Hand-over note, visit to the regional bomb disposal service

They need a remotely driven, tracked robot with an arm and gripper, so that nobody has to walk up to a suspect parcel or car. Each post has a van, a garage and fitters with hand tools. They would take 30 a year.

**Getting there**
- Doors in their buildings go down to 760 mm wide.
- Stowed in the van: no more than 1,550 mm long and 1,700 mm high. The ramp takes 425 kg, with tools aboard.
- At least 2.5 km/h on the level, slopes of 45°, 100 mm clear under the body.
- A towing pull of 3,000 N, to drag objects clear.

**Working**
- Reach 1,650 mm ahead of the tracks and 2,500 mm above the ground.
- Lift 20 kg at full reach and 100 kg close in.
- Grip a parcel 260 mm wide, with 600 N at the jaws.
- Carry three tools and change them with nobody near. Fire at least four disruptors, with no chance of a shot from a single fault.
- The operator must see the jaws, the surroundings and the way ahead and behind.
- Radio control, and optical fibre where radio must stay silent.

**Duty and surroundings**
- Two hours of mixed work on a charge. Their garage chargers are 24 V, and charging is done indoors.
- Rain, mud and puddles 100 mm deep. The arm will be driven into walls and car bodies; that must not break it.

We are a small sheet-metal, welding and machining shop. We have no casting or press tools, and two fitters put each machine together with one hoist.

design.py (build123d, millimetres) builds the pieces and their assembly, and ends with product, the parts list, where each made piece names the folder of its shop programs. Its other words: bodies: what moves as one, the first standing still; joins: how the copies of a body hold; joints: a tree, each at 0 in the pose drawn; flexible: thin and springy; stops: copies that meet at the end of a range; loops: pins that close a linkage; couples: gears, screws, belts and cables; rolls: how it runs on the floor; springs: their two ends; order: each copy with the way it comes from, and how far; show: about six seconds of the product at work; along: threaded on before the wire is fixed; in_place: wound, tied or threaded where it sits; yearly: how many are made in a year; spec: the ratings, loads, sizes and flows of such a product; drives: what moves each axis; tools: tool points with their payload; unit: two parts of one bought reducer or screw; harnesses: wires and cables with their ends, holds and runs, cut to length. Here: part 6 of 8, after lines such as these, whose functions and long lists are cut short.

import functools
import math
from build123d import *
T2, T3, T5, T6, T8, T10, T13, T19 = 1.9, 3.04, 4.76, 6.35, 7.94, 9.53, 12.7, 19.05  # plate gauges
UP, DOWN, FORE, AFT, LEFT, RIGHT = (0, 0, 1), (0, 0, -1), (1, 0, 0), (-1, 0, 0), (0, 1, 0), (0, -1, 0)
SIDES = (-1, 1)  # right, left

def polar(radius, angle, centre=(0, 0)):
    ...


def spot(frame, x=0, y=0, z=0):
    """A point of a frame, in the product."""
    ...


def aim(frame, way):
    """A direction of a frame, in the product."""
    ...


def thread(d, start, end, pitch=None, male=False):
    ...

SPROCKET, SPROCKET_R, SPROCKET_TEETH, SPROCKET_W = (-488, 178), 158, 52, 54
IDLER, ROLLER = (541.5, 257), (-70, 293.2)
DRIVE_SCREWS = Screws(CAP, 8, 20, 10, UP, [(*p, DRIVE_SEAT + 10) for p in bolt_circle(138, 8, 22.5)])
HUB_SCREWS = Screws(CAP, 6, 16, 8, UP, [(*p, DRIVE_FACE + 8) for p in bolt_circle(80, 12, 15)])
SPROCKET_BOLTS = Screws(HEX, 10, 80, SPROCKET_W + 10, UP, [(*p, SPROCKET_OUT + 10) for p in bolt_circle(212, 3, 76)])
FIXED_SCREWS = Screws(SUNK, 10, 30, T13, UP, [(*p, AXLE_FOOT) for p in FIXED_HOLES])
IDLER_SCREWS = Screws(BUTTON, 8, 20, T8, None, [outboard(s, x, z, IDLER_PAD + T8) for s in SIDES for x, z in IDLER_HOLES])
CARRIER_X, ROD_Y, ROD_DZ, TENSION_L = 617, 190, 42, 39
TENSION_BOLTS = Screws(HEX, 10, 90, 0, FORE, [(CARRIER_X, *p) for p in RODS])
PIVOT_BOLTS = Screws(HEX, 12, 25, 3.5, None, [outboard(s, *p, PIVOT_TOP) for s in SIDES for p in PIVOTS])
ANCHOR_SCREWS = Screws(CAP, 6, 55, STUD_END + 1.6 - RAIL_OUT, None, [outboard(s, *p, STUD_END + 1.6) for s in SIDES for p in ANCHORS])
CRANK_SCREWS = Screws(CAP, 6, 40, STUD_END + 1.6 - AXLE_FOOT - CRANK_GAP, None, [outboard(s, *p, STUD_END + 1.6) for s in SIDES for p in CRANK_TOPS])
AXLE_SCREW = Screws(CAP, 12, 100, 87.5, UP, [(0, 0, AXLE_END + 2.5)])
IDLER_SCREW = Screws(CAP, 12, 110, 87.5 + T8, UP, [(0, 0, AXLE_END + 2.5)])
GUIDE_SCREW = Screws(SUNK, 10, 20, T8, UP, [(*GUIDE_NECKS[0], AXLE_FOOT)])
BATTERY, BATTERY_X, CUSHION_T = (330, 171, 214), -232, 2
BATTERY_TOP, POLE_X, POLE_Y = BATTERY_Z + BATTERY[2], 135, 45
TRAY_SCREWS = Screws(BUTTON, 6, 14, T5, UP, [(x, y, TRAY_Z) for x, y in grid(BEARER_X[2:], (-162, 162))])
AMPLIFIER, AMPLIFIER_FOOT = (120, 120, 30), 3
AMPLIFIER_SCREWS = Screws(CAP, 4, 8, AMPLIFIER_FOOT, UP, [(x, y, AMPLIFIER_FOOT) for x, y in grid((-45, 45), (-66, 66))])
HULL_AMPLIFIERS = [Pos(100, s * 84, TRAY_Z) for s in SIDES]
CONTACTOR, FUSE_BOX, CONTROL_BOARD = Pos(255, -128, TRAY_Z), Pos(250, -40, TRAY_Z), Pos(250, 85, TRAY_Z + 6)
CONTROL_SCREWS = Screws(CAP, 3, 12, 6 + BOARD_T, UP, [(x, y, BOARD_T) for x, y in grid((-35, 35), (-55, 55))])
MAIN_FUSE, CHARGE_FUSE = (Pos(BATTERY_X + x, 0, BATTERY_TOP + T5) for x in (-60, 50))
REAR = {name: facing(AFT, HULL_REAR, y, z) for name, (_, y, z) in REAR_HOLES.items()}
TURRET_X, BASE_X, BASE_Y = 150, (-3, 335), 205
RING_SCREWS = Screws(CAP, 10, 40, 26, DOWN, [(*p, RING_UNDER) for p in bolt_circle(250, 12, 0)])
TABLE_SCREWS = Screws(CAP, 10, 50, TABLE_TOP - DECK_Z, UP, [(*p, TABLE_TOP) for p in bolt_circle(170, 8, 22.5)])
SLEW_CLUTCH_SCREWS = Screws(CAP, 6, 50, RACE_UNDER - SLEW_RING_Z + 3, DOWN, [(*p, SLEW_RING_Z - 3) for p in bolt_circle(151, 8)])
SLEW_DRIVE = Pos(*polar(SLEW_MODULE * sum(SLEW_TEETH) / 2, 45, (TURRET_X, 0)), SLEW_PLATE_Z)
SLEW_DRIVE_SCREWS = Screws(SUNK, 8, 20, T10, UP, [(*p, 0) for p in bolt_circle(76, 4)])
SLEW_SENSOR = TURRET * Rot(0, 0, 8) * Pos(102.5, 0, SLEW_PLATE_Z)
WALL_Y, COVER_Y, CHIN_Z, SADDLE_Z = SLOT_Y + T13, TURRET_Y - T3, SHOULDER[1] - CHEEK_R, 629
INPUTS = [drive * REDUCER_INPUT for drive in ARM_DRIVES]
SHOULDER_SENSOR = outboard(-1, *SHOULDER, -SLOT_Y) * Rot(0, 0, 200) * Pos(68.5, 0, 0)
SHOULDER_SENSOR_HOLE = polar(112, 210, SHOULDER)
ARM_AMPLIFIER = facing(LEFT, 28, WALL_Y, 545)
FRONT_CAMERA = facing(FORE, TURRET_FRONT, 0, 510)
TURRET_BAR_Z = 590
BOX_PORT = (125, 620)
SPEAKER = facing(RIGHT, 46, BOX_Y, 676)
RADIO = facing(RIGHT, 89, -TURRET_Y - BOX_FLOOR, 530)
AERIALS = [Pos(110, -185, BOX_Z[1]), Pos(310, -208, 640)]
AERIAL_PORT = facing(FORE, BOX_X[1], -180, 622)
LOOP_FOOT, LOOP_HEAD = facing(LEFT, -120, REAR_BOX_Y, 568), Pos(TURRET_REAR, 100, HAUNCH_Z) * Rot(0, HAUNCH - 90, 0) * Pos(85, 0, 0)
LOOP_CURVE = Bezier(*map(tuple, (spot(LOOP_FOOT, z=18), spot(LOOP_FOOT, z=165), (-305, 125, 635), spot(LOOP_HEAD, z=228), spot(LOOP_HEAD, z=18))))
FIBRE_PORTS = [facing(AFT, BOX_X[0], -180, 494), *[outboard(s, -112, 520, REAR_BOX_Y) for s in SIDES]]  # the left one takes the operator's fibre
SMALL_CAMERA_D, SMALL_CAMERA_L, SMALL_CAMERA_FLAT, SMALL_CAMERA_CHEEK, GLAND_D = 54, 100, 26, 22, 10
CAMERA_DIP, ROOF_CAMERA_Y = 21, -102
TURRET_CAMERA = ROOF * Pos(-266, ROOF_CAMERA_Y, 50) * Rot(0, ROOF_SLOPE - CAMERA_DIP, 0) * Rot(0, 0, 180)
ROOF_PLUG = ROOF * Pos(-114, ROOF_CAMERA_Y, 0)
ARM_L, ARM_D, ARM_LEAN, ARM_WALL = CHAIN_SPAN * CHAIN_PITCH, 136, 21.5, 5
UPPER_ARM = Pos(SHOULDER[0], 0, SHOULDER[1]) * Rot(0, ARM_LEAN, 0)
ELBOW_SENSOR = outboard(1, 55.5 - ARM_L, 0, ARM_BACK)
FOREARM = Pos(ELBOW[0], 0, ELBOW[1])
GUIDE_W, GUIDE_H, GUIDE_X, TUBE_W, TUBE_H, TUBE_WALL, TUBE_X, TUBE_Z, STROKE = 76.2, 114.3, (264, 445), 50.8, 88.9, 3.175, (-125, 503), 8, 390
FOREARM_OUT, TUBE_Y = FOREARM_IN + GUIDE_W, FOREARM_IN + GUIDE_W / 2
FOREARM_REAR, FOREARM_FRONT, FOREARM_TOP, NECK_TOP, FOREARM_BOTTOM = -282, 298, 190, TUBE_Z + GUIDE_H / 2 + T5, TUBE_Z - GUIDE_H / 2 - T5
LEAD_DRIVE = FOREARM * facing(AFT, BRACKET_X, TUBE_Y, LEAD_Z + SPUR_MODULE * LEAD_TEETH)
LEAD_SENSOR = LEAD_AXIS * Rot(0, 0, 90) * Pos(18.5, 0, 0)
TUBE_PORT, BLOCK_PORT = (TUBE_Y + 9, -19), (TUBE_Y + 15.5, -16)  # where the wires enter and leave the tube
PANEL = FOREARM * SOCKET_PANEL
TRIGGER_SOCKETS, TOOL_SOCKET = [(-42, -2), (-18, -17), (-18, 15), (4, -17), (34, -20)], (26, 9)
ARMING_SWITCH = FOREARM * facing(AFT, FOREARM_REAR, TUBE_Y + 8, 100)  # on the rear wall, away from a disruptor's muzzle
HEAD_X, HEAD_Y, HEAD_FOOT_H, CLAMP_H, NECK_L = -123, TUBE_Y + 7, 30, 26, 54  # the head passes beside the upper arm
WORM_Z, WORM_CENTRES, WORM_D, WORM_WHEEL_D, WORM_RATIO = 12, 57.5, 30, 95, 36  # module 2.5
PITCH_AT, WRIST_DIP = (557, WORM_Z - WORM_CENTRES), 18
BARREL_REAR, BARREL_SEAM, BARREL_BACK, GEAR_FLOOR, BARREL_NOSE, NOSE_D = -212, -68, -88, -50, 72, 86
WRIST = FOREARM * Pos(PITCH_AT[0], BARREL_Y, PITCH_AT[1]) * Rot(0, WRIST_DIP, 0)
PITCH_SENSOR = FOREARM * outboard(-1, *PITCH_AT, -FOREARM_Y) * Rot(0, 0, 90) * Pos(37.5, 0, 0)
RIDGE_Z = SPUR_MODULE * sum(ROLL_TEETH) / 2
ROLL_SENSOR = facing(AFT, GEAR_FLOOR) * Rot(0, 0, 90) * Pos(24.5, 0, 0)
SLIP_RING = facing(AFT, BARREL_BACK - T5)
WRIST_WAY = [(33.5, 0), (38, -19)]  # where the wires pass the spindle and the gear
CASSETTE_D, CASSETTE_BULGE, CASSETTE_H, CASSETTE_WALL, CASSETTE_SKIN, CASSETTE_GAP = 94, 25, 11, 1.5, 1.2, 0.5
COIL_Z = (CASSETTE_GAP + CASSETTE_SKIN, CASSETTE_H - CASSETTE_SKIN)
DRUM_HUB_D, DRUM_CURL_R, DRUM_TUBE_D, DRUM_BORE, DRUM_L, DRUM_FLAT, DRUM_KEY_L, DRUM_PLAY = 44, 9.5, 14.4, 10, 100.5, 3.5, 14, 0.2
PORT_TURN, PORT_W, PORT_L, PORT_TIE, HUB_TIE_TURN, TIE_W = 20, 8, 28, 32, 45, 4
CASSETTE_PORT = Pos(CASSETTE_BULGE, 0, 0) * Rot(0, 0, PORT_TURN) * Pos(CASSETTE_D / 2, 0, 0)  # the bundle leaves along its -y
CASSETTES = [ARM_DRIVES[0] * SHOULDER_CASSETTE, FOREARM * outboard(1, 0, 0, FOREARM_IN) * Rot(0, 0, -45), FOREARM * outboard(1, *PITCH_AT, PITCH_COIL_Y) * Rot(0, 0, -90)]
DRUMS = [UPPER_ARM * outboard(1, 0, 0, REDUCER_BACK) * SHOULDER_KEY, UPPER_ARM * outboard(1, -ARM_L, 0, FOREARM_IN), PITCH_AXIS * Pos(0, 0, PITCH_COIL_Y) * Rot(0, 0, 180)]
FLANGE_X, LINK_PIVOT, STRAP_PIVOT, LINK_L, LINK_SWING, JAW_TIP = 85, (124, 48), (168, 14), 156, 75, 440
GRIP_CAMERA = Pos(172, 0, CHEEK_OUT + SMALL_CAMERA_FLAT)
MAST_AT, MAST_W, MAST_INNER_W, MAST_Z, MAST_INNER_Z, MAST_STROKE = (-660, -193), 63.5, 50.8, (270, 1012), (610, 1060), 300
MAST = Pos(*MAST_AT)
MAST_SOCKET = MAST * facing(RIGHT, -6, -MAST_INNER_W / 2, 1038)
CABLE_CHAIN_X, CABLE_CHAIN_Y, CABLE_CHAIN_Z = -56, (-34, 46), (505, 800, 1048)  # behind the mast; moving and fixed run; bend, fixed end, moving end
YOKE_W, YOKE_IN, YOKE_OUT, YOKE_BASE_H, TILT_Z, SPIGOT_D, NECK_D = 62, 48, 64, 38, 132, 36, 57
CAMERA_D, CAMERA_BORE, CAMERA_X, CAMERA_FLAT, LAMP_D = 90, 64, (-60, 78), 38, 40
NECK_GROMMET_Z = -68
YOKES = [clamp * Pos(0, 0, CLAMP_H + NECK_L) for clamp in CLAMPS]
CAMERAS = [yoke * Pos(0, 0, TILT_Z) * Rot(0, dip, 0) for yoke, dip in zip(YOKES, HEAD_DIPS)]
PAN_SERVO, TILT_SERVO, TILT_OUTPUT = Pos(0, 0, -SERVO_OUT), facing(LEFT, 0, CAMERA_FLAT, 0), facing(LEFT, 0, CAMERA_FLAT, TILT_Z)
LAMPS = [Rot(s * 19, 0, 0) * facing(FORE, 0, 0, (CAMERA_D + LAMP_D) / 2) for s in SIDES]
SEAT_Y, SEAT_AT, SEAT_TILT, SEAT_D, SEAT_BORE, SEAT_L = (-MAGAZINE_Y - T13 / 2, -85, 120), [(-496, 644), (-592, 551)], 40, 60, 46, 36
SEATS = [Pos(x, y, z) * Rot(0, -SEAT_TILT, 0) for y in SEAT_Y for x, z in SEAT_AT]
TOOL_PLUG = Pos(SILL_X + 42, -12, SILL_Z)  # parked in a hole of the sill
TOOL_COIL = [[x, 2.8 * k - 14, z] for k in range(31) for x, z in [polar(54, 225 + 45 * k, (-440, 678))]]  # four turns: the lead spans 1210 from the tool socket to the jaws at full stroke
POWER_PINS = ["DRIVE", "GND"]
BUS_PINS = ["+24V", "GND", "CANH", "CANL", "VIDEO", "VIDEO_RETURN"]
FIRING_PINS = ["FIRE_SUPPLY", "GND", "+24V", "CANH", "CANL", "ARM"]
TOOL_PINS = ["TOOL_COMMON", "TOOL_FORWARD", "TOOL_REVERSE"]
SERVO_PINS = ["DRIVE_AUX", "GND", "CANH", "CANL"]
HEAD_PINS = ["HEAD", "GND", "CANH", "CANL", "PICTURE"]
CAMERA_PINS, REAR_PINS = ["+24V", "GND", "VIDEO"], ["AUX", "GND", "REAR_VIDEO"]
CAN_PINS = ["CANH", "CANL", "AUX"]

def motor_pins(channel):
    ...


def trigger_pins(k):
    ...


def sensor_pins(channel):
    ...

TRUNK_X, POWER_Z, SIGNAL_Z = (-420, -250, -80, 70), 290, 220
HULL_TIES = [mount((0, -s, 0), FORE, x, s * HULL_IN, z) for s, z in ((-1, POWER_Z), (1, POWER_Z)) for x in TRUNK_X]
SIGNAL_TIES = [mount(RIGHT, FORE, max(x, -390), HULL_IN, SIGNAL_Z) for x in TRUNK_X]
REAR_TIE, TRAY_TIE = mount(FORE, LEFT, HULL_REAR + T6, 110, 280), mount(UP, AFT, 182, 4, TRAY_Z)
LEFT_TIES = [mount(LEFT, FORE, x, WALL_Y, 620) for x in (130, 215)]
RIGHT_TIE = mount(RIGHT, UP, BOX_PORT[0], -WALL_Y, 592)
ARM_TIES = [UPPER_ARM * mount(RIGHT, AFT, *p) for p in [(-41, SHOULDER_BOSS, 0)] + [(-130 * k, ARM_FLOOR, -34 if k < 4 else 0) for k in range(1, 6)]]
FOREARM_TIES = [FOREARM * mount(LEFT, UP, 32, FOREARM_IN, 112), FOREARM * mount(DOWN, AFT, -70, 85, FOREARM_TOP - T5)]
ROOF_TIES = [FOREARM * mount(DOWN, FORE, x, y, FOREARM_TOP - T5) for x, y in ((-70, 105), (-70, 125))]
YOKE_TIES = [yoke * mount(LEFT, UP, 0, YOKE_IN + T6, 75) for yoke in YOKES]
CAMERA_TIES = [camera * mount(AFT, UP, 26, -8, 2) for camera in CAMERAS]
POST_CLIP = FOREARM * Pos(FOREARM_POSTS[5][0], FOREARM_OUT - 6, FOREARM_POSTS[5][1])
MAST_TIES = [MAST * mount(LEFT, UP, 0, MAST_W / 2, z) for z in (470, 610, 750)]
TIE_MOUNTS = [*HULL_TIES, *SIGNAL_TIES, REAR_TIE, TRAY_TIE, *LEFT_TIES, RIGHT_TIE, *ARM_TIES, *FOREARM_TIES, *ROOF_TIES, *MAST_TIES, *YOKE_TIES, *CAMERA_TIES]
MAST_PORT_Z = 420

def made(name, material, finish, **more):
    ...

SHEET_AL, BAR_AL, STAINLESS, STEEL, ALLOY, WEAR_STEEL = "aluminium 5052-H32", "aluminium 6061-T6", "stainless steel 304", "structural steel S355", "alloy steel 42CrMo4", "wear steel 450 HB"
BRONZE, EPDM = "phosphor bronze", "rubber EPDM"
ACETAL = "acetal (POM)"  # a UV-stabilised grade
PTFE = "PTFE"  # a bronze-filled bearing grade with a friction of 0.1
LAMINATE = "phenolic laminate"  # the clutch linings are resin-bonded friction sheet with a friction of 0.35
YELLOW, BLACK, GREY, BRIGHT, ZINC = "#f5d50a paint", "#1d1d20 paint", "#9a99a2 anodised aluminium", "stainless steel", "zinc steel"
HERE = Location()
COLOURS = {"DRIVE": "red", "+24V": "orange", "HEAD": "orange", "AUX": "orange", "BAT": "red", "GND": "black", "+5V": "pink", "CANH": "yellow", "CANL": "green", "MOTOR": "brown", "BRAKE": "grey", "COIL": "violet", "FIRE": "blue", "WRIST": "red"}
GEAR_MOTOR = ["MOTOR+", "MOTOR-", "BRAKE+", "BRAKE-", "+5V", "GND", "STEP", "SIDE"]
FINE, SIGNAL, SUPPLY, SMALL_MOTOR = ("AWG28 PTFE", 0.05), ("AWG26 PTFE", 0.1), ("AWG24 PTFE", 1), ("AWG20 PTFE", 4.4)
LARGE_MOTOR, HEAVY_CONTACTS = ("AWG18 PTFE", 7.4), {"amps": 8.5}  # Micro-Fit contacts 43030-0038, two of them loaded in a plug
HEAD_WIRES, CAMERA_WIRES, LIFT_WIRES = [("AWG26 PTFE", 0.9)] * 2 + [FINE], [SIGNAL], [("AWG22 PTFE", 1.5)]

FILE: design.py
BUS_WIRES, MOTOR_WIRES, LARGE_MOTOR_WIRES = [("AWG22 PTFE", 1.5)], *([motor, SIGNAL, SIGNAL, motor, FINE] for motor in (SMALL_MOTOR, LARGE_MOTOR))
TURRET_FEEDS = [("AWG10 PTFE", 24)] * 2 + [("AWG10 PTFE", 20)]
UNBRAKED = (1, 4, 5, 6, 7, 8)
ARM_BUNDLE, WRIST_BUNDLE = 6.8, 5  # over the braid of a loop


def end(on, by, frame, at, out, row=None, **more):
    return {"on": on, "by": by, "at": spot(frame, *at), "out": aim(frame, out), **({"row": aim(frame, row)} if row else {}), **more}


def socket(board, ref, **more):
    return {"board": f"{board} board-1", "ref": ref, **more}


def terminals(on, frame, x, y, pitch=5):
    """A row of screw terminals on top of an amplifier."""
    return end(on, "ferrule", frame, (x, y, AMPLIFIER[2]), UP, LEFT, pitch=pitch)


def radio(x, by="JST PH 3"):
    return end("Radio-1", by, RADIO, (x, AMPLIFIER[1] / 2, 18), LEFT, FORE)


def pole(battery, x, out):
    return end(f"Battery-{battery}", "ring M8", HERE, (BATTERY_X + x, (2 * battery - 3) * (BATTERY[1] / 2 + POLE_Y), BATTERY_TOP + 5), out, UP, after="Cap screw M4x8-21")


def stud(on, frame, x, high, out):
    return end(on, "ring M6", frame, (x, 0, high), out, UP)


def fused(y, pitch):
    return end("Fuse box-1", "ferrule", FUSE_BOX, (-29, y, 20), AFT, LEFT, pitch=pitch)


def sensor(name, frame):
    return end(f"{name} read head-1", "lead", frame, (16, 0, 4), FORE, LEFT, pitch=1)


def tie(frame, bundle):
    return {"tie": f"Tie mount-{[place is frame for place in TIE_MOUNTS].index(True) + 1}", "at": spot(frame, z=4.7 + bundle / 2), "along": aim(frame, FORE)}


def hold(frame, at, along, **how):
    return {"at": spot(frame, *at), "along": aim(frame, along), **how}


def via(frame, *points):
    return [spot(frame, *p) for p in points]


def wires(nets, a, b, sizes, only=None, first=1):
    """Wires from pin to like pin; the last size holds for the rest."""
    colour = lambda net: next((c for word, c in COLOURS.items() if net.startswith(word)), "white")
    return [[net, f"{a}.{k + first - 1}", f"{b}.{k}", f"{size} {colour(net)}", amps] for k, (net, (size, amps)) in enumerate(zip(nets, sizes + sizes[-1:] * 12), 1) if not only or k in only]


def pair(kind, nets, a, b, amps, pins=(1, 1)):
    """Two cores as one thin cable, from those first pins on."""
    return {"kind": kind, "d": 1.8, "from": a, "to": b, "cores": [[net, str(pins[0] + k), str(pins[1] + k), ("white", "blue")[k], amps] for k, net in enumerate(nets)]}


def bus_cables(a, b, grade="PTFE flex"):
    return [pair(f"2x0.14 {grade} twisted pair", BUS_PINS[2:4], a, b, 0.05, (3, 3)), pair("torsion coax 75 ohm", BUS_PINS[4:], a, b, 0.02, (5, 5))]


def inline(by, mates, y, out, **more):
    """Half of a plug pair under the saddle, where the turret parts from the hull."""
    return {"by": by, "mates": mates, "body": "turret", "at": [40, y, 590], "out": list(out), "row": list(LEFT), **more}


def harness(name, after, ends, holds, runs, *bundles, **more):
    return {"name": name, "after": after, "ends": ends, "holds": holds, "runs": runs, "wires": [wire for bundle in bundles for wire in bundle], **more}


def lead(name, after, a, b, way, nets=(), sizes=(), cover=None, cable=None, dressed=False):
    """A harness from one end to another."""
    run = ["a", *way, "b"]
    return harness(name, after, {"a": a, "b": b}, {}, [{"via": run, "cover": cover} if cover else {"via": run, "dressed": True} if dressed else run], wires(nets, "a", "b", list(sizes)), cables=[{"from": "a", "to": "b", **cable}] if cable else [])


def trunk(frames, bundle):
    return {f"t{k}": tie(frame, bundle) for k, frame in enumerate(frames, 1)}


def covered(cover, *run):
    return {"via": list(run), "cover": cover}


def later(step, ends):
    """Ends or holds that are closed at a later step."""
    return {name: {**one, "after": step} for name, one in ends.items()}


def loop_places(k, bundle):
    """Where the bundle is tied to a cassette's port and to its drum's hub; it runs along the y of both frames."""
    z = COIL_Z[0] + 0.2 + bundle / 2
    return CASSETTES[k - 1] * CASSETTE_PORT * Pos(-0.2 - bundle / 2, -PORT_TIE, sum(COIL_Z) - z), DRUMS[k - 1] * Rot(0, 0, HUB_TIE_TURN) * Pos(DRUM_HUB_D / 2 + 0.2 + bundle / 2, 0, z)


def loop_ties(k, bundle):
    port, hub = loop_places(k, bundle)
    return {f"port {k}": hold(port, (), LEFT, tie=f"Cable cassette-{k}", after=f"Cap screw M3x10-{23 + 2 * k}"), f"hub {k}": hold(hub, (), LEFT, tie=f"Cable drum-{k}", after=f"Cable drum-{k}")}


def loop(k, bundle, length, slack):
    """The clock spring from port to hub: one whole turn and what the pose adds. The more slack, the longer it follows the cassette's wall."""
    hub = (CASSETTES[k - 1].inverse() * loop_places(k, bundle)[1]).position
    wrap, points = 360 + (math.degrees(math.atan2(hub.Y, hub.X)) - PORT_TURN) % 360, []
    for turn in range(0, round(wrap) - 20, 30):
        inward = (turn / wrap) ** slack
        bulge = (1 - inward) * CASSETTE_BULGE * math.cos(math.radians(PORT_TURN + turn) / 2) ** 2
        radius = (1 - inward) * (CASSETTE_D - bundle - 1) / 2 + inward * math.hypot(hub.X, hub.Y)
        points.append((*polar(radius, PORT_TURN + turn, (bulge, 0)), hub.Z))
    return covered("braid", f"port {k}", length, *via(CASSETTES[k - 1], *points), f"hub {k}")


def down_drum(k, length, *way):
    """The still run from a drum's hub, down its tube and on."""
    bend = via(DRUMS[k - 1] * Rot(0, 0, HUB_TIE_TURN), (22, 9, 5), (13, 13, 5), (4, 9, 5), (-1, 2.5, 0), (-1, -1, -10), (0, 0, -30), (0, 0, 30 - DRUM_L))
    return [f"hub {k}", length, *bend, *way]


def head_harness(k, source, way):
    """Up the pan axis, up the left arm of the yoke, in along the tilt axis."""
    yoke, camera, gap = YOKES[k - 1], CAMERAS[k - 1], YOKE_IN + T6 + 4
    return harness(f"Head {k}", f"Trunnion-{k}",
                   {"in": source, "pan": end(f"Pan servo-{k}", "lead", yoke * PAN_SERVO, (15, 0, -22), DOWN, LEFT, pitch=1),
                    "tilt": end(f"Tilt servo-{k}", "solder", camera * TILT_SERVO, (-16, 0, -22), DOWN, LEFT, pitch=1.5), "camera": end(f"Zoom camera-{k}", "JST PH 5", camera, (26, -4, -22), AFT, LEFT, fitted_in_place=True)},
                   {"neck": hold(yoke, (0, 0, NECK_GROMMET_Z), UP, by=f"Neck grommet-{k}"), "arm": tie(YOKE_TIES[k - 1], 2), "barrel": tie(CAMERA_TIES[k - 1], 3)},
                   [covered("sleeve", "in", *way, "neck"), ["neck", 41, "pan"], ["neck", 205, *via(yoke, (0, 0, -36), (0, 0, 8), (0, 14, 22), (0, 50, 22), (0, gap, 34)), "arm"],
                    covered("spiral", "arm", 165, *via(yoke, (0, gap, TILT_Z - 10), (0, 50, TILT_Z), (0, 10, TILT_Z)), *via(camera, (6, -6, 20)), "barrel"), ["barrel", 80, *via(camera, (4, -12, -18), (-16, -6, -6)), "tilt"],
                    ["barrel", 45, *via(camera, (10, -8, -18)), "camera"]],
                   wires(SERVO_PINS[:2], "in", "pan", HEAD_WIRES, first=6), wires(SERVO_PINS, "in", "pan", HEAD_WIRES, [3, 4]), wires(SERVO_PINS, "pan", "tilt", HEAD_WIRES),
                   wires(SERVO_PINS, "tilt", "camera", HEAD_WIRES, [3, 4]), wires(HEAD_PINS, "in", "camera", HEAD_WIRES, [1, 2, 5]))


TRACK_AMP, SLEW_AMP, ARM_AMP = ("Hull amplifier-1", HULL_AMPLIFIERS[0]), ("Hull amplifier-2", HULL_AMPLIFIERS[1]), ("Arm amplifier-1", ARM_AMPLIFIER)
MAIN, TRACK_MOTOR, ARM_MOTOR = [("35 mm2 silicone", 110)], [("6 mm2 silicone", 42)] * 2 + [("AWG22", 0.8)], [("AWG14 PTFE", 17.2)] * 2 + [SUPPLY]
IN_HULL, ON_BATTERIES, IN_TURRET = "Button screw M6x14-1", "Cap screw M4x8-21", "Small panel nut-3"  # steps at which those rooms are still open
HARNESSES = [
    lead("Battery link", ON_BATTERIES, pole(1, POLE_X, LEFT), pole(2, POLE_X, RIGHT), [256, [BATTERY_X + POLE_X, 0, 364]], ["BAT12"], MAIN, "sleeve"),
    lead("Battery plus", ON_BATTERIES, pole(1, -POLE_X, FORE), stud("Main fuse-1", MAIN_FUSE, 18, 18, RIGHT), [180, [-292, -108, 352]], ["BAT+"], MAIN),
    lead("Fused plus", ON_BATTERIES, stud("Main fuse-1", MAIN_FUSE, -18, 18, AFT), end("Isolator-1", "ferrule", REAR["isolator"], (0, 6, -40), DOWN), [245, [-400, -35, 362], [-460, -40, 310]], ["BAT_FUSED"], MAIN),
    lead("Charge link", ON_BATTERIES, stud("Main fuse-1", MAIN_FUSE, 18, 18, LEFT), stud("Charge fuse-1", CHARGE_FUSE, -18, 18, LEFT), [100], ["BAT+"], [("4 mm2", 16)]),
    harness("Charging", ON_BATTERIES, {"socket": end("Charging socket-1", "solder", REAR["charge"], (0, 0, -24), DOWN, FORE, pitch=8), "plus": stud("Charge fuse-1", CHARGE_FUSE, 18, 18, LEFT), "minus": pole(2, -POLE_X, RIGHT)},
            {"y": hold(HERE, (-460, 30, 335), UP)}, [["socket", 100, "y"], ["y", 415, [-400, 36, 374], [-260, 100, 366], [-190, 100, 362], "plus"], ["y", 160, [-400, 60, 368], "minus"]],
            [["BAT_CHARGE", "socket.1", "plus.1", "4 mm2 red", 16], ["GND", "socket.2", "minus.1", "4 mm2 black", 16]]),
    # The track motors' leads leave at the thin encoder, so that they pass the hull's bore ahead of the motor.
    harness("Right trunk", IN_HULL,
            {"isolator": end("Isolator-1", "ferrule", REAR["isolator"], (0, -6, -40), DOWN), "contactor": stud("Contactor-1", CONTACTOR, -18, 60, AFT),
             "motor": end("Track drive-1", "lead", HERE, (SPROCKET[0], -12, SPROCKET[1] + 30), UP, FORE, pitch=2.5), "amplifier": terminals(*TRACK_AMP, 45, -30, 6)},
            trunk(HULL_TIES[:4], 17),
            [["isolator", 200, [-480, -100, 310], "t1"], covered("ties", "motor", 260, [-480, -40, 252], [-475, -160, 268], "t1"), ["t1", 180, "t2", 180, "t3", 195, [-20, -140, POWER_Z], "t4"], ["t4", 205, "contactor"], ["t4", 190, [135, -150, 255], "amplifier"]],
            wires(["BAT_ON"], "isolator", "contactor", MAIN), wires(GEAR_MOTOR, "motor", "amplifier", TRACK_MOTOR)),
    harness("Left trunk", IN_HULL,
            {"minus": pole(2, -POLE_X, AFT), "bar": stud("Fuse box-1", FUSE_BOX, -18, 30, AFT),
             "motor": end("Track drive-2", "lead", HERE, (SPROCKET[0], 12, SPROCKET[1] + 30), UP, FORE, pitch=2.5), "amplifier": terminals(*TRACK_AMP, 0, 30, 6)},
            trunk(HULL_TIES[4:], 17),
            [["minus", 205, [-450, 135, 338], [-475, 170, 310], "t1"], covered("ties", "motor", 255, [-480, 40, 252], [-470, 155, 268], "t1"), ["t1", 180, "t2", 180, "t3", 195, [-20, 140, POWER_Z], "t4"], ["t4", 350, [160, 120, 230], [180, 30, 205], [185, -30, 180], "bar"],
             covered("tape", "t4", 330, [115, 130, 275], [100, -20, 235], "amplifier")],
            wires(["GND"], "minus", "bar", MAIN), wires(GEAR_MOTOR, "motor", "amplifier", TRACK_MOTOR)),
    lead("Drive feed", "Control board screw-1", stud("Contactor-1", CONTACTOR, 18, 60, LEFT), stud("Fuse box-1", FUSE_BOX, 18, 30, RIGHT), [77], ["DRIVE"], MAIN),
    lead("Logic feed", "Control board screw-1", stud("Contactor-1", CONTACTOR, -18, 60, LEFT), end("Fuse box-1", "ferrule", FUSE_BOX, (-8, -28, 30), UP), [65], ["BAT_ON"], [("2.5 mm2", 4)]),
    lead("Track supply", "Control board screw-1", fused(-28, 9), end(*TRACK_AMP[:1], "ferrule", TRACK_AMP[1], (60, 16, 20), FORE, LEFT, pitch=9), [51], POWER_PINS, [("16 mm2 silicone", 84)]),
    lead("Slew supply", "Control board screw-1", fused(10, 5), terminals(*SLEW_AMP, 48, -30), [135, [185, 20, 185]], POWER_PINS, [("2.5 mm2", 14)]),

    lead("Control supply", "Control board screw-1", end("Fuse box-1", "ferrule", FUSE_BOX, (0, 30, 30), UP, FORE, pitch=5), socket("Control", "J1"), [95, [250, 12, 200]], BUS_PINS[:2], [("AWG18", 4)]),
    lead("Contactor coil", "Control board screw-1", socket("Control", "J2"), end("Contactor-1", "lead", CONTACTOR, (0, 24, 50), LEFT, FORE, pitch=2), [180, [245, -20, 205]], ["COIL+", "COIL-"], [("AWG24", 0.3)]),
    lead("Track bus", "Control board screw-1", socket("Control", "J4"), terminals(*TRACK_AMP, 30, 30), [260, [120, 50, 205]], CAN_PINS, [SIGNAL], "twisted"),
    lead("Slew bus", "Control board screw-1", socket("Control", "J5"), terminals(*SLEW_AMP, 48, 5), [125, [185, 85, 200]], CAN_PINS, [SIGNAL], "twisted"),
    lead("Slew motor", "@slewing unit", end("Slew drive-1", "lead", SLEW_DRIVE, (-16, -180, -T10 - 46), AFT, LEFT, pitch=2.5), terminals(*SLEW_AMP, -45, -25), [355, [80, -70, 265], [55, 30, 240]], GEAR_MOTOR, ARM_MOTOR, "braid"),
    lead("Slew sensor", "@slewing unit", sensor("Slew", SLEW_SENSOR), socket("Control", "J6"), [258, [300, 21, 332], [321, 26, 328], [322, 34, 290], [314, 45, 215]], sensor_pins("A"), [SIGNAL], "sleeve"),
    harness("Signal trunk", IN_HULL,
            {"j3": socket("Control", "J3"), "j7": socket("Control", "J7"), "j8": socket("Control", "J8"), "amplifier": terminals(*SLEW_AMP, 20, 42),
             "stop": end("Stop button-1", "ferrule", REAR["stop"], (0, 0, -40), DOWN, FORE, pitch=6), "camera": end("Rear camera-1", "JST PH 3", REAR["camera"], (0, 0, -40), DOWN, FORE),
             "mast": end("Mast socket-1", "solder", REAR["mast"], (0, 0, -13), DOWN, FORE, pitch=1.5)},
            {**trunk(SIGNAL_TIES, 5), "rear": tie(REAR_TIE, 5)},
            [["j3", 265, [190, 130, 215], "t4"], ["j7", 220, "t4"], covered("tape", "j8", 210, "t4"), ["amplifier", 115, "t4"], covered("tape", "t4", 185, [-20, 152, SIGNAL_Z], "t3", 180, "t2", 145, "t1", 220, [-480, 185, 250], "rear"),
             ["rear", 175, [-500, 75, 315], [-485, 115, 340], "stop"], ["rear", 135, [-500, 62, 325], "camera"], covered("tape", "rear", 240, [-535, 40, 322], [-520, -60, 345], "mast")],
            wires(["AUX", "", "COIL+"], "j3", "stop", [SUPPLY], [1, 3]), wires(REAR_PINS, "j7", "camera", CAMERA_WIRES),
            wires(HEAD_PINS, "j8", "mast", HEAD_WIRES), wires(SERVO_PINS[:2] + GEAR_MOTOR[:2], "mast", "amplifier", HEAD_WIRES[:2] + LIFT_WIRES, first=6)),
    harness("Mast", "Mast plug-1",
            {"plug": end("Mast socket-1", "M12 12", REAR["mast"], (0, 0, 5), UP, fitted_in_place=True), "lift": end("Mast cylinder-1", "lead", MAST, (0, 21, MAST_PORT_Z), LEFT, FORE, pitch=2.5),
             "head": end("Mast plug-1", "solder", MAST_SOCKET, (0, 0, 28), UP, FORE, pitch=1.2)},
            {**trunk(MAST_TIES, 4), "fixed": hold(MAST, (CABLE_CHAIN_X, CABLE_CHAIN_Y[1] - 6.4, CABLE_CHAIN_Z[1] + 12), DOWN, tie="Cable chain-1"),
             "moving": hold(MAST, (CABLE_CHAIN_X, CABLE_CHAIN_Y[0] + 6.4, CABLE_CHAIN_Z[2] + 6), DOWN, tie="Cable chain run-1")},
            [covered("sleeve", "plug", 165, [-645, -110, 385], "t1", 145, "t2", 145, "t3", 170, *via(MAST, (-4, 40, 825), (-30, 40, 850)), "fixed"), ["t1", 75, *via(MAST, (0, 42, 432)), "lift"],
             {**covered("sleeve", "fixed", 968, *via(MAST, *[(CABLE_CHAIN_X, y, CABLE_CHAIN_Z[0] - 15) for y in (CABLE_CHAIN_Y[1] - 6, CABLE_CHAIN_Y[0] + 6)]), "moving"), "chain": True}, covered("sleeve", "moving", 140, *via(MAST, (-52, -50, 1084), (-22, -78, 1052)), "head")],
            wires(HEAD_PINS + SERVO_PINS[:2], "plug", "head", HEAD_WIRES + [FINE] * 2 + HEAD_WIRES), wires(GEAR_MOTOR[:2], "plug", "lift", LIFT_WIRES, first=8)),
    harness("Turret axis", IN_HULL,
            {"fuses": fused(28, 5), "j9": socket("Control", "J9"),
             **later(IN_TURRET, {"power": inline("Powerpole 4", "Turret.power in", 22, FORE, mm2=6), "bus": inline("Micro-Fit 2x3", "Turret.bus in", -15, FORE)})},
            {"tray": tie(TRAY_TIE, 10), **later(IN_TURRET, {"bar": hold(HERE, (TURRET_X + 0.5, 0, TURRET_BAR_Z), UP, tie="Turret bar-1")})},
            [["fuses", 42, "tray"], ["j9", 200, [235, 90, 195], [212, 12, 160], "tray"], ["tray", 535, [TURRET_X, 0, 190], [TURRET_X, 0, 400], "bar"],
             ["bar", 125, [125, 12, 616], "power"], ["bar", 130, [125, -10, 616], "bus"]],
            wires(POWER_PINS * 2, "fuses", "power", TURRET_FEEDS), wires(BUS_PINS[:2], "j9", "bus", [("AWG22 PTFE", 2.5)]), cables=bus_cables("j9", "bus")),
    harness("Turret", IN_TURRET,
            {"power in": inline("Powerpole 4", "Turret axis.power", 22, AFT, mm2=6), "bus in": inline("Micro-Fit 2x3", "Turret axis.bus", -15, AFT),
             **later("Cheek screw-1", {"radio": radio(40, "Micro-Fit 2x3") | {"fitted_in_place": True}}), "power": terminals(*ARM_AMP, -45, -35), "bus": terminals(*ARM_AMP, -25, -35)},
            {"wall": tie(RIGHT_TIE, 5), "y": hold(HERE, (-45, 5, 560), AFT),
             "foot": hold(LOOP_FOOT, (0, 0, 10), UP, by="Loop foot-1"), "head": hold(LOOP_HEAD, (0, 0, 10), DOWN, by="Loop head-1")},
            [["power in", 85, "y"], ["bus in", 90, "y"], ["y", 135, [-108, 15, 566], "foot"],
             {**covered("conduit 15", "foot", 440, *[list(LOOP_CURVE @ (k / 7)) for k in range(1, 7)], "head"), "dressed": True},  # a jointed cable guide that keeps its curve
             ["head", 195, [2, 118, 690], [-10, 124, 630], "power"], ["head", 200, [8, 124, 690], [6, 130, 630], "bus"],
             covered("ties", "y", 240, [60, -20, 545], [125, -60, 555], "wall"), ["wall", 140, [125, -110, 620], [125, -160, 620], "radio"]],
            wires(POWER_PINS * 2, "power in", "power", TURRET_FEEDS), wires(BUS_PINS[:2], "bus in", "radio", [("AWG22 PTFE", 2.5)]), wires(BUS_PINS[:2], "radio", "bus", BUS_WIRES),
            cables=bus_cables("bus in", "radio", "PTFE") + bus_cables("radio", "bus", "PTFE")),  # no joint bends this harness
    lead("Shoulder motor", "Arm drive screw-11", end("Shoulder motor-1", "lead", INPUTS[0], (35, 0, 235), FORE, UP, pitch=2.5), terminals(*ARM_AMP, 15, -30), [115], GEAR_MOTOR, ARM_MOTOR, "braid"),
    lead("Elbow motor", "Arm drive screw-11", end("Elbow motor-1", "lead", INPUTS[1], (-35, 0, 184), AFT, UP, pitch=2.5), terminals(*ARM_AMP, 15, 30), [475, [190, -90, 555], [205, 0, 535], [170, 95, 520], [90, 130, 515]], GEAR_MOTOR, ARM_MOTOR, "braid"),
    harness("Turret cameras", "Small panel nut-3",
            {**later("Cheek screw-1", {"front in": radio(24), "roof in": radio(10)}), "front": end("Front camera-1", "JST PH 3", FRONT_CAMERA, (0, 0, -40), DOWN, FORE),
             "roof": end("Roof plug-1", "solder", ROOF_PLUG, (0, 0, -T10 - 7), DOWN, FORE, pitch=2)},
            {"y": hold(HERE, (BOX_PORT[0] - 5, -COVER_Y, BOX_PORT[1]), LEFT)},
            [covered("sleeve", "front in", 50, "y"), covered("sleeve", "roof in", 55, "y"), ["y", 242, [170, -90, 540], [195, -30, 510], "front"], ["y", 227, [170, -130, 655], [215, -138, 715], "roof"]],
            wires(CAMERA_PINS, "front in", "front", CAMERA_WIRES), wires(CAMERA_PINS, "roof in", "roof", CAMERA_WIRES)),
    lead("Turret camera lead", "Camera foot screw-1", end("Turret camera-1", "lead", TURRET_CAMERA, (-SMALL_CAMERA_L / 2 - 6, 0, 0), AFT, LEFT, pitch=1), end("Roof plug-1", "solder", ROOF_PLUG, (-42, 0, 21), AFT, LEFT, pitch=1),
         [80, [138, ROOF_CAMERA_Y, 832]], CAMERA_PINS, [("AWG24", 0.1)], "sleeve"),
    lead("Loudspeaker lead", "Cheek screw-1", radio(-45, "JST PH 2"), end("Loudspeaker-1", "solder", SPEAKER, (0, -22, -30), RIGHT, FORE, pitch=6), [110], ["SOUND+", "SOUND-"], [SUPPLY], "twisted"),
    lead("Data aerial lead", "Cheek screw-1", radio(-8, "SMA"), end("Data aerial socket-1", "lead", AERIALS[0], (0, 0, -14), DOWN), [125], cable={"kind": "coax RG178", "d": 1.8}),
    lead("Video aerial lead", "Cheek screw-1", radio(53, "SMA") | {"fitted_in_place": True}, end("Video aerial socket-1", "SMA", AERIALS[1], (0, 0, -46), DOWN),
         [250, *via(AERIAL_PORT, (0, 0, -14), (0, 0, 14)), [270, -200, 545]], cable={"kind": "coax RG178", "d": 1.8}),
    lead("Fibre pigtail", "Cap screw M4x8-13", end("Radio-1", "lead", HERE, (RADIO.position.X - AMPLIFIER[0] / 2, *spot(FIBRE_PORTS[0])[1:]), AFT), end("Fibre port-1", "lead", FIBRE_PORTS[0], (0, 0, -12), DOWN), [22], cable={"kind": "fibre", "d": 2}),
    lead("Fibre lead", "Button screw M4x10-9", end("Fibre port-1", "lead", FIBRE_PORTS[0], (0, 0, 16), UP), end("Fibre socket-1", "lead", FIBRE_PORTS[1], (0, 0, 34), UP), [175, [-60, -190, 510], [-112, -172, 532]], cable={"kind": "orange fibre", "d": 4.5}),
    lead("Tether pigtail", "Small panel nut-1", *[end(f"{name} socket-1", "lead", port, (0, 0, -12), DOWN) for name, port in zip(("Fibre", "Tether"), FIBRE_PORTS[1:])], [105], cable={"kind": "fibre", "d": 2}),
    lead("Tool lead", "Power tool-1", end("Power tool-1", "lead", SEATS[2], (24, 42, SEAT_L / 2 + 24), LEFT), end("Tool plug-1", "solder", TOOL_PLUG, (0, 0, 56), UP),
         [1470, *TOOL_COIL, [-497, 55, 675], [-500, 8, 630]], cable={"kind": "black tool cable", "d": 6}, dressed=True),
    lead("Shoulder sensor", "Cap screw M3x10-7", sensor("Shoulder", SHOULDER_SENSOR), terminals(*ARM_AMP, 48, 5),
         [280, *[[SHOULDER_SENSOR_HOLE[0], y, SHOULDER_SENSOR_HOLE[1]] for y in (50, 68)], [170, 90, 590]], sensor_pins("A"), [SIGNAL]),
    harness("Arm", "Cable drum-2",
            {**later("Cap screw M3x10-25", {"feed": terminals(*ARM_AMP, 32, -45), "bus": terminals(*ARM_AMP, 48, -30), "elbow in": terminals(*ARM_AMP, 48, 30)}),
             **later("Elbow locknut-1", {"elbow": sensor("Elbow", UPPER_ARM * ELBOW_SENSOR)}),
             "board": socket("Forearm", "J1", fitted_in_place=True), "power": socket("Forearm", "J9", fitted_in_place=True)},
            {**later("Cap screw M3x10-25", {"wall": tie(LEFT_TIES[0], 6.5), "cheek": tie(LEFT_TIES[1], 6.5)}), **later("Elbow locknut-1", trunk(ARM_TIES, 6.5)),
             **loop_ties(1, ARM_BUNDLE), **loop_ties(2, ARM_BUNDLE), "low": tie(FOREARM_TIES[0], 6), "high": tie(FOREARM_TIES[1], 6)},
            [["feed", 100, "wall"], ["bus", 95, "wall"], ["elbow in", 150, "wall"], ["wall", 90, "cheek", 130, [248, 100, 628], [252, 132, 655], "port 1"],
             loop(1, ARM_BUNDLE, 415, 5), down_drum(1, 193, *via(UPPER_ARM, (0, 24, 0), (-14, 6, 0)), "t1"),
             covered("tape", "t1", 105, "t2", 135, "t3", 135, "t4", 140, "t5", 135, "t6"), ["t6", 115, *via(UPPER_ARM, (102 - ARM_L, 28, 0), (92 - ARM_L, 42, 0)), "elbow"],
             covered("ties", *down_drum(2, 306, *via(UPPER_ARM, (-ARM_L, -24, 0), (14 - ARM_L, -33, 0), (60 - ARM_L, -29, 0)), "t6")),
             loop(2, ARM_BUNDLE, 415, 5), ["port 2", 52, "low"],
             ["low", 145, *via(FOREARM, (18, 76, 148), (-30, 85, 162)), "high"], ["high", 205, *via(FOREARM, (-125, 92, 160), (-210, 112, 148)), "board"], ["high", 205, *via(FOREARM, (-125, 96, 152), (-205, 120, 132)), "power"]],
            wires(POWER_PINS[::-1], "feed", "power", [("AWG12 PTFE flex", 20)]), wires(BUS_PINS[:1], "bus", "board", [("AWG22 PTFE flex", 1.5)]), wires(sensor_pins("B"), "elbow in", "elbow", [("AWG26 PTFE flex", 0.1)]),
            cables=bus_cables("bus", "board")),
    lead("Telescope motor", "Lead pinion screw-1", socket("Forearm", "J3", **HEAVY_CONTACTS), end("Lead drive-1", "lead", LEAD_DRIVE, (0, -27, -120), RIGHT, DOWN, pitch=1.5), [200, *via(FOREARM, (-195, 115, 132), (-100, 112, 138))],
         motor_pins("A"), LARGE_MOTOR_WIRES, "tape"),
    lead("Telescope sensor", "Lead pinion screw-1", socket("Forearm", "J5", keyed="label"), sensor("Lead", LEAD_SENSOR), [270, *via(FOREARM, (-255, 112, 150), (-228, 122, 50), (-208, 108, -18))], sensor_pins("A"), [SIGNAL]),
    lead("Firing link", "Lead pinion screw-1", socket("Forearm", "J8"), socket("Firing", "J1"), [60], FIRING_PINS, [SUPPLY, SUPPLY, SIGNAL], "twisted"),
    lead("Arming key", "Lead pinion screw-1", socket("Firing", "J2"), end("Arming switch-1", "solder", ARMING_SWITCH, (0, 0, -26), DOWN, FORE, pitch=6), [165, *via(FOREARM, (-165, 126, 130), (-215, 124, 118))],
         ["FIRE_SUPPLY", "FIRE_KEYED"], [SUPPLY], "twisted"),
    harness("Tool sockets", "Button screw M3x6-1",
            {"board": socket("Firing", "J3"), "trigger": socket("Firing", "J4"), "tool": end("Tool socket-1", "solder", PANEL, (*TOOL_SOCKET, T2 - 12), DOWN, LEFT, pitch=5),
             **{f"s{k}": end(f"Trigger socket-{k}", "solder", PANEL, (*p, T2 - 10), DOWN, LEFT, pitch=3) for k, p in enumerate(TRIGGER_SOCKETS, 1)}},
            {"roof": tie(ROOF_TIES[0], 6), "fan": hold(FOREARM, (20, TUBE_Y, 132), FORE)},
            [["board", 85, "roof"], ["trigger", 75, "roof"], covered("tape", "roof", 110, *via(FOREARM, (-34, 103, 158)), "fan"), ["fan", 105, "tool"], ["fan", 70, "s1"], ["fan", 80, "s2"], ["fan", 80, "s3"], ["fan", 90, "s4"], ["fan", 120, "s5"]],
            wires(TOOL_PINS, "trigger", "tool", [SIGNAL]),
            cables=[pair("2x0.14 PTFE twisted pair", trigger_pins(k), "board", f"s{k}", 0.3, (2 * k - 1, 1)) for k in range(1, len(TRIGGER_SOCKETS) + 1)]),  # a shot is 2 A for 50 ms
    harness("Telescope", "Cable drum-3",
            {**{ref.lower(): socket("Forearm", ref, keyed="label", fitted_in_place=True) for ref in ("J2", "J6", "J10")},
             "j4": socket("Forearm", "J4", keyed="label", fitted_in_place=True, **HEAVY_CONTACTS), "power": socket("Wrist", "J9", fitted_in_place=True),
             "sensor": end("Pitch read head-1", "solder", PITCH_SENSOR, (16, 0, 1.5), FORE, LEFT, pitch=1),
             "motor": end("Pitch drive-1", "lead", FOREARM, (390, TUBE_Y, WORM_Z - 19.5), DOWN, FORE, pitch=1.5), "wrist": socket("Wrist", "J1", fitted_in_place=True)},
            {"rear": tie(ROOF_TIES[1], 5), "post": hold(POST_CLIP, (0, 0, -12), AFT, by="Post clip-1"),
             "plug": hold(FOREARM, (TUBE_X[0] + 10, *TUBE_PORT), FORE, by="Tube grommet-1"), "tube": hold(FOREARM, (340, TUBE_Y + 12, -22), FORE),
             "block": hold(FOREARM, (TUBE_X[1] + 4, *BLOCK_PORT), FORE, by="Block grommet-1"), "barrel": hold(WRIST, (GEAR_FLOOR + 12.5, *WRIST_WAY[0]), AFT, by="Barrel grommet-1"), **loop_ties(3, WRIST_BUNDLE)},
            [["j2", 130, "rear"], ["j10", 140, "rear"], ["j4", 165, *via(FOREARM, (-170, 122, 148)), "rear"], ["j6", 190, "rear"], covered("tape", "rear", 250, *via(FOREARM, (-34, 128, 158), (70, 130, 128), (108, 130, 103), (120, 130, 88)), "post"),
             {"via": ["post", 375, *via(FOREARM, (-120, 131, 66), (-170, 130, 25), (-152, 116, -16)), "plug"], "cover": "braid"}, covered("tape", "plug", 460, "tube"), ["tube", 65, "motor"], ["tube", 175, "block"],
             ["block", 145, *via(FOREARM, (524, 122, WORM_Z - 4), (540, 105, WORM_Z + 18), (PITCH_AT[0], 84, WORM_Z + 15), (PITCH_AT[0], 62, WORM_Z + 13)), "sensor"],
             ["block", 80, *via(FOREARM, (523, 116, -5), (523, 119, 16), (528, 125, 30)), "port 3"], loop(3, WRIST_BUNDLE, 485, 0.7), down_drum(3, 166, *via(WRIST, (0, 44, 0), (-14, *WRIST_WAY[0])), "barrel"),
             covered("sleeve", "barrel", 195, *via(WRIST, (-64, 38, -10), (-90, 39, -18), (-130, 38, 0), (-180, 20, 14)), "wrist"),
             covered("sleeve", "barrel", 198, *via(WRIST, (-64, 38, -12), (-84, 39, -21), (-100, 40, -21), (-135, 40, 4), (-170, 30, 22)), "power")],
            wires(["GND", "WRIST>DRIVE"], "j10", "power", [("AWG18 PTFE flex", 7)]), wires(BUS_PINS[:1], "j2", "wrist", [("AWG22 PTFE flex", 0.3)]),
            wires(motor_pins("B"), "j4", "motor", LARGE_MOTOR_WIRES), wires(sensor_pins("B"), "j6", "sensor", [FINE]), cables=bus_cables("j2", "wrist")),
    lead("Roll motor", "Motor plate screw-1", socket("Wrist", "J3"), end("Roll drive-1", "lead", WRIST, (-175, 0, RIDGE_Z - 20), DOWN, FORE, pitch=1.5), [50], motor_pins("A"), MOTOR_WIRES),
    lead("Roll sensor", "Motor plate screw-1", socket("Wrist", "J5"), end("Roll read head-1", "lead", WRIST * ROLL_SENSOR, (14, 0, 8), UP, LEFT, pitch=1), [175, *via(WRIST, (-175, -38, -8), (-150, -38, -34), (-110, -15, -42), (-85, 0, -40))], sensor_pins("A"), [FINE]),
    harness("Slip ring stator", "Motor plate screw-1",
            {"j4": socket("Wrist", "J4"), "j7": socket("Wrist", "J7"), "jaws": end("Slip ring-1", "lead", WRIST * SLIP_RING, (4, 0, 32), UP, LEFT, pitch=1.4), "camera": end("Slip ring-1", "lead", WRIST * SLIP_RING, (-4, 0, 32), UP, LEFT, pitch=1.2)},
            {"y": hold(WRIST, (-142, 0, 2), AFT)}, [["jaws", 19, "y"], ["camera", 19, "y"], ["y", 60, *via(WRIST, (-152, 12, 16)), "j4"], ["y", 50, "j7"]],
            wires(motor_pins("B"), "j4", "jaws", MOTOR_WIRES, UNBRAKED), wires(HEAD_PINS, "j7", "camera", CAMERA_WIRES, [1, 2, 5])),
    harness("Slip ring rotor", "Roll gear screw-1",
            {"rotor": end("Slip ring rotor-1", "solder", WRIST * SLIP_RING, (0, 0, -28), DOWN, FORE, pitch=0.7), "motor": end("Jaw drive-1", "lead", WRIST, (-18, 0, -4), AFT, LEFT, pitch=1.4),
             "camera": end("Gripper camera-1", "solder", WRIST * GRIP_CAMERA, (-SMALL_CAMERA_L / 2 - 6, 0, 0), AFT, LEFT, pitch=1, after="Gripper camera screw-1")},
            {"y": hold(WRIST, (-26, 4, 13), RIGHT), "flange": hold(WRIST, (FLANGE_X - 6, 0, 40), UP, by="Spindle grommet-1")},
            [["rotor", 98, *via(WRIST, (-33, 0, 0), (-27, -9, -7), (-26, 0, -16), (-26, 15, -5), (-26, 14, 8)), "y"], ["y", 29, *via(WRIST, (-27, -5, 5)), "motor"],
             covered("shrink", "y", 135, *via(WRIST, (-14, -3, 19.5), (68, 0, 20.4), (FLANGE_X - 6, 0, 28)), "flange", 60, *via(WRIST, (92, 0, 64)), "camera")],
            wires(motor_pins("B"), "rotor", "motor", MOTOR_WIRES, UNBRAKED), wires(CAMERA_PINS, "rotor", "camera", CAMERA_WIRES, first=9)),
    head_harness(1, end("Mast plug-1", "solder", MAST_SOCKET, (0, 0, -5), DOWN, FORE, pitch=1.2), [105, *via(MAST, (14, -14, 1020), (0, -12, MAST_INNER_Z[1]))]),
    head_harness(2, socket("Forearm", "J7", after="@head 2"), [172, *via(FOREARM, (-160, 92, 160), (HEAD_X, HEAD_Y, FOREARM_TOP - 20))]),
    *[lead(f"Lamp {2 * k + n + 1}", f"Zoom camera-{k + 1}", end(f"Zoom camera-{k + 1}", "solder", camera * lamp, (0, -40, 26), DOWN, FORE, pitch=1.5), end(f"Lamp-{2 * k + n + 1}", "lead", camera * lamp, (0, 0, CAMERA_X[1] - 28), DOWN, FORE, pitch=1.5),
           [70, *via(camera * lamp, (0, -32, 18), (0, -16, 18))], ["LAMP", "GND"], [("AWG26 PTFE", 0.15)], "shrink") for k, camera in enumerate(CAMERAS) for n, lamp in enumerate(LAMPS)],
]

product = {
    "name": "Tracked bomb disposal robot",
    "yearly": 30,
    # The wheels' bearings are the sealed kind, 2RS; disc springs are drawn flat and coil springs as tubes, at their fitted length
    "pieces": {
        **made("Belly", SHEET_AL, YELLOW),
        **made("Mast pad", SHEET_AL, YELLOW),
        **made("Hull side", SHEET_AL, YELLOW),
        **made("Nose", SHEET_AL, YELLOW),
        **made("Bulkhead", SHEET_AL, YELLOW),
        **made("Bearer", BAR_AL, YELLOW, threads=[thread(8, (0, 0, T13), (0, 0, 0))]),
        **made("Battery tray", SHEET_AL, YELLOW),
        **made("Deck", SHEET_AL, YELLOW),
        **made("Side rail", SHEET_AL, YELLOW),
        **made("Drive pad", BAR_AL, YELLOW),
        **made("Idler pad", SHEET_AL, YELLOW),
        **made("Roller boss", BAR_AL, YELLOW),
        **made("Pivot boss", BAR_AL, YELLOW),
        **made("Spring seat", SHEET_AL, YELLOW),
        **made("Towing eye", BAR_AL, YELLOW),
        "Track drive": {"bought": "planetary gear motor 24 V 900 W, 50:1, with spring brake and encoder", "grams": 13500, "finish": "dark grey paint"},
        "Track drive flange": {"bought": "planetary gear motor 24 V 900 W, 50:1, with spring brake and encoder", "grams": 1900, "finish": "steel", "threads": HUB_SCREWS.threads()},
        "Drive screw": {"bought": DRIVE_SCREWS.name, "finish": BRIGHT},
        **made("Sprocket", ACETAL, "#8f867c plastic"),
        **made("Sprocket hub", BAR_AL, GREY),
        "Sprocket bolt": {"bought": SPROCKET_BOLTS.name, "finish": BRIGHT},
        "Sprocket washer": {"bought": "large washer ISO 7093, 10.5 x 30 x 2.5", "finish": "stainless steel", "grams": 12},
        "Sprocket nut": {"bought": "ISO4032 M10"},
        "Hub screw": {"bought": HUB_SCREWS.name, "finish": BRIGHT},
        **made("Fixed arm", STEEL, ZINC),
        "Fixed arm screw": {"bought": FIXED_SCREWS.name, "finish": BRIGHT},
        "Stop pin": {"bought": "ISO2338 12x28"},
        **made("Bell crank", STEEL, ZINC),
        **made("Crank bush", BRONZE, "bronze"),
        "Crank seal": {"bought": "ORING 27.5x2.5"},
        "Crank shim": {"bought": "shim washer DIN 988, 28 x 40 x 0.5", "finish": "stainless steel", "grams": 2.5},
        **made("Crank pivot", ALLOY, ZINC),
        "Pivot bolt": {"bought": PIVOT_BOLTS.name, "finish": BRIGHT},
        "Pivot washer": {"bought": "large washer ISO 7093, 13 x 37 x 3", "finish": "stainless steel", "grams": 22},
        "Pivot circlip": {"bought": "circlip DIN 471, 28 x 1.5", "flexible": True, "material": "spring steel", "grams": 3, "finish": "blackened steel"},
        **made("Anchor stud", STAINLESS, BRIGHT),
        **made("Crank stud", STAINLESS, BRIGHT),
        **made("Wheel spring", "spring steel", ZINC),
        "Stud washer": {"bought": "large washer ISO 7093, 6.4 x 18 x 1.6", "finish": "stainless steel", "grams": 3},
        "Anchor screw": {"bought": ANCHOR_SCREWS.name, "finish": BRIGHT},
        "Crank screw": {"bought": CRANK_SCREWS.name, "finish": BRIGHT},
        **made("Idler plate", WEAR_STEEL, "#6f6a64 steel"),
        "Idler plate screw": {"bought": IDLER_SCREWS.name, "finish": BRIGHT},
        **made("Guide nut", ALLOY, ZINC),
        **made("Guide liner", PTFE, "#6b4a2b plastic"),
        "Guide screw": {"bought": GUIDE_SCREW.name, "finish": BRIGHT},
        **made("Idler carrier", STAINLESS, "#6f6a64 steel", threads=[thread(10, (CARRIER_X - IDLER[0], s * ROD_DZ, ROD_Y), (CARRIER_X - IDLER[0] - T8, s * ROD_DZ, ROD_Y)) for s in SIDES]),
        **made("Tension spring", "spring steel", "#b3222a paint"),
        "Tension washer": {"bought": "large washer ISO 7093 M10", "finish": "stainless steel", "grams": 12},
        "Tension nut": {"bought": "ISO7040 M10"},
        "Tension bolt": {"bought": TENSION_BOLTS.name, "finish": BRIGHT},
        **made("Axle", ALLOY, ZINC),
        "Wheel bearing inner": {"bought": "BEARING 6204"},
        "Wheel bearing outer": {"bought": "BEARING 6204"},
        **made("Wheel", ACETAL, "#9b9594 plastic"),
        "Roller bearing inner": {"bought": "BEARING 6804"},
        "Roller bearing outer": {"bought": "BEARING 6804"},
        **made("Return roller", ACETAL, "#9b9594 plastic"),
        "Washer M12": {"bought": "ISO7089 M12"},
        "Axle screw": {"bought": AXLE_SCREW.name, "finish": BRIGHT},
        "Idler screw": {"bought": IDLER_SCREW.name, "finish": BRIGHT},
        **made("Wheel cap", ACETAL, "#202228 plastic"),
        **made("Roller cap", ACETAL, "#202228 plastic"),
        "Track chain": {"bought": "stainless slat-band chain ISO 4348, pitch 38.1, 114.3 wide, 76 hinged links with guide pins", "material": "stainless steel 304", "finish": "#8b8885 steel", "grams": 13500},
        **made("Cleat", "rubber NR", "#625f5e rubber"),
        "Isolator": {"bought": "battery isolator switch 24 V 200 A", "grams": 180, "finish": "red plastic", "threads": [thread(22, (0, 0, 0), (0, 0, -40), 1.5, True)]},
        "Large panel nut": {"bought": "panel nut M22x1.5", "grams": 7, "finish": "nickel", "threads": [thread(22, (0, 0, 0), (0, 0, 4), 1.5)]},
        "Stop button": {"bought": "emergency stop switch, latching, normally closed, 24 V 3 A", "grams": 60, "finish": "red plastic", "threads": [thread(22, (0, 0, 0), (0, 0, -40), 1.5, True)]},
        "Charging socket": {"bought": "charging socket 24 V 25 A with cap", "grams": 50, "finish": "black plastic", "threads": [thread(22, (0, 0, 0), (0, 0, -24), 1.5, True)]},
        "Rear camera": {"bought": "colour driving camera 24 V, M22 body", "grams": 70, "finish": "black anodised aluminium", "threads": [thread(22, (0, 0, 0), (0, 0, -40), 1.5, True)]},
        "Mast socket": {"bought": "bulkhead socket M12, 12 poles, M20 body", "grams": 25, "finish": "nickel", "threads": [thread(20, (0, 0, 0), (0, 0, -13), 1.5, True)]},
        "Mast socket nut": {"bought": "panel nut M20x1.5", "grams": 7, "finish": "nickel", "threads": [thread(20, (0, 0, 0), (0, 0, 4), 1.5)]},
        "Hull vent": {"bought": "hooded filter vent M50", "grams": 30, "finish": "black plastic", "threads": [thread(50, (0, 0, 0), (0, 0, -12), 1.5, True)]},
        "Vent nut": {"bought": "plastic panel nut M50x1.5", "grams": 5, "finish": "black plastic", "threads": [thread(50, (0, 0, 0), (0, 0, 5), 1.5)]},

        "Small panel nut": {"bought": "panel nut M12x1", "grams": 4, "finish": "nickel", "threads": [thread(12, (0, 0, 0), (0, 0, 4), 1)]},
        **made("Electronics tray", SHEET_AL, "aluminium"),
        "Hull amplifier": {"bought": "two-channel four-quadrant DC motor amplifier 24 V 2 x 60 A, 120 A peak, CAN, with brake outputs, encoder inputs, feed-through terminals and an auxiliary output limited to 2 A", "grams": 520, "finish": "#27406b paint"},
        "Cap screw M4x8": {"bought": AMPLIFIER_SCREWS.name, "finish": BRIGHT},
        "Contactor": {"bought": "DC contactor 150 A, coil 24 V 7 W", "grams": 430, "finish": "black plastic"},
        "Fuse box": {"bought": "fuse box 150 A with minus bar, electronic fuses set to 100 A, 25 A, 21 A, 15 A and, fed apart, 5 A", "grams": 200, "finish": "dark grey plastic"},
        "Control spacer": {"bought": "nylon spacer 3.2 x 6 x 6", "material": "PA6", "finish": "white plastic", "grams": 0.2},
        **made("Control board", "FR4", "green"),
        "Control board screw": {"bought": CONTROL_SCREWS.name, "finish": BRIGHT},
        "Button screw M6x14": {"bought": TRAY_SCREWS.name, "finish": BRIGHT},
        "Cushion": {"bought": "self-adhesive sponge rubber strip 140 x 10 x 2", "material": "rubber EPDM", "finish": "black rubber"},
        "Battery": {"bought": "sealed lead-gel battery 12 V 100 Ah, 330 x 171 x 214, M8 studs", "grams": 33000, "finish": "#55585c plastic"},
        "Battery rod": {"bought": "ROD M8x232"},
        **made("Battery strap", STAINLESS, BRIGHT),
        "Nut M8": {"bought": "ISO4032 M8"},
        "Main fuse": {"bought": "fuse 150 A in its holder", "grams": 90, "finish": "black plastic"},
        "Charge fuse": {"bought": "fuse 20 A in its holder", "grams": 85, "finish": "black plastic"},
        **made("Base plate", BAR_AL, BLACK),
        "Slewing ring outer": {"bought": "sealed four-point slewing ring bearing 130 x 274 x 40", "grams": 4900, "finish": "steel"},
        "Slewing ring inner": {"bought": "sealed four-point slewing ring bearing 130 x 274 x 40", "grams": 5600, "finish": "steel", "threads": TABLE_SCREWS.threads() + SLEW_CLUTCH_SCREWS.threads()},
        "Ring screw": {"bought": RING_SCREWS.name, "finish": BRIGHT},
        **made("Slew pressure ring", "steel C45", "blackened steel"),
        **made("Slew lining", LAMINATE, "#6b4a2b plastic"),
        **made("Slew gear", "steel C45", "blackened steel"),
        "Slew magnet ring": {"bought": "magnetic code ring 204 x 10", "finish": "#4a3b33 rubber", "grams": 93},
        "Slew clutch spring": {"bought": "stack of four disc springs DIN 2093, 12.5 x 6.2 x 0.7", "material": "spring steel", "finish": "blackened steel", "grams": 2.2},
        "Slew clutch screw": {"bought": SLEW_CLUTCH_SCREWS.name, "finish": BRIGHT},
        **made("Slew plate", BAR_AL, "aluminium"),
        **made("Slew post", BAR_AL, "aluminium"),
        "Slew drive": {"bought": "worm gear motor 24 V 250 W, 225:1, with spring brake and encoder", "grams": 5200, "finish": "dark grey paint", "threads": SLEW_DRIVE_SCREWS.threads()},
        "Slew drive shaft": {"bought": "worm gear motor 24 V 250 W, 225:1, with spring brake and encoder", "grams": 260, "finish": "steel"},
        "Countersunk screw M8x20": {"bought": SLEW_DRIVE_SCREWS.name, "finish": BRIGHT},
        **made("Slew pinion", ALLOY, "blackened steel"),
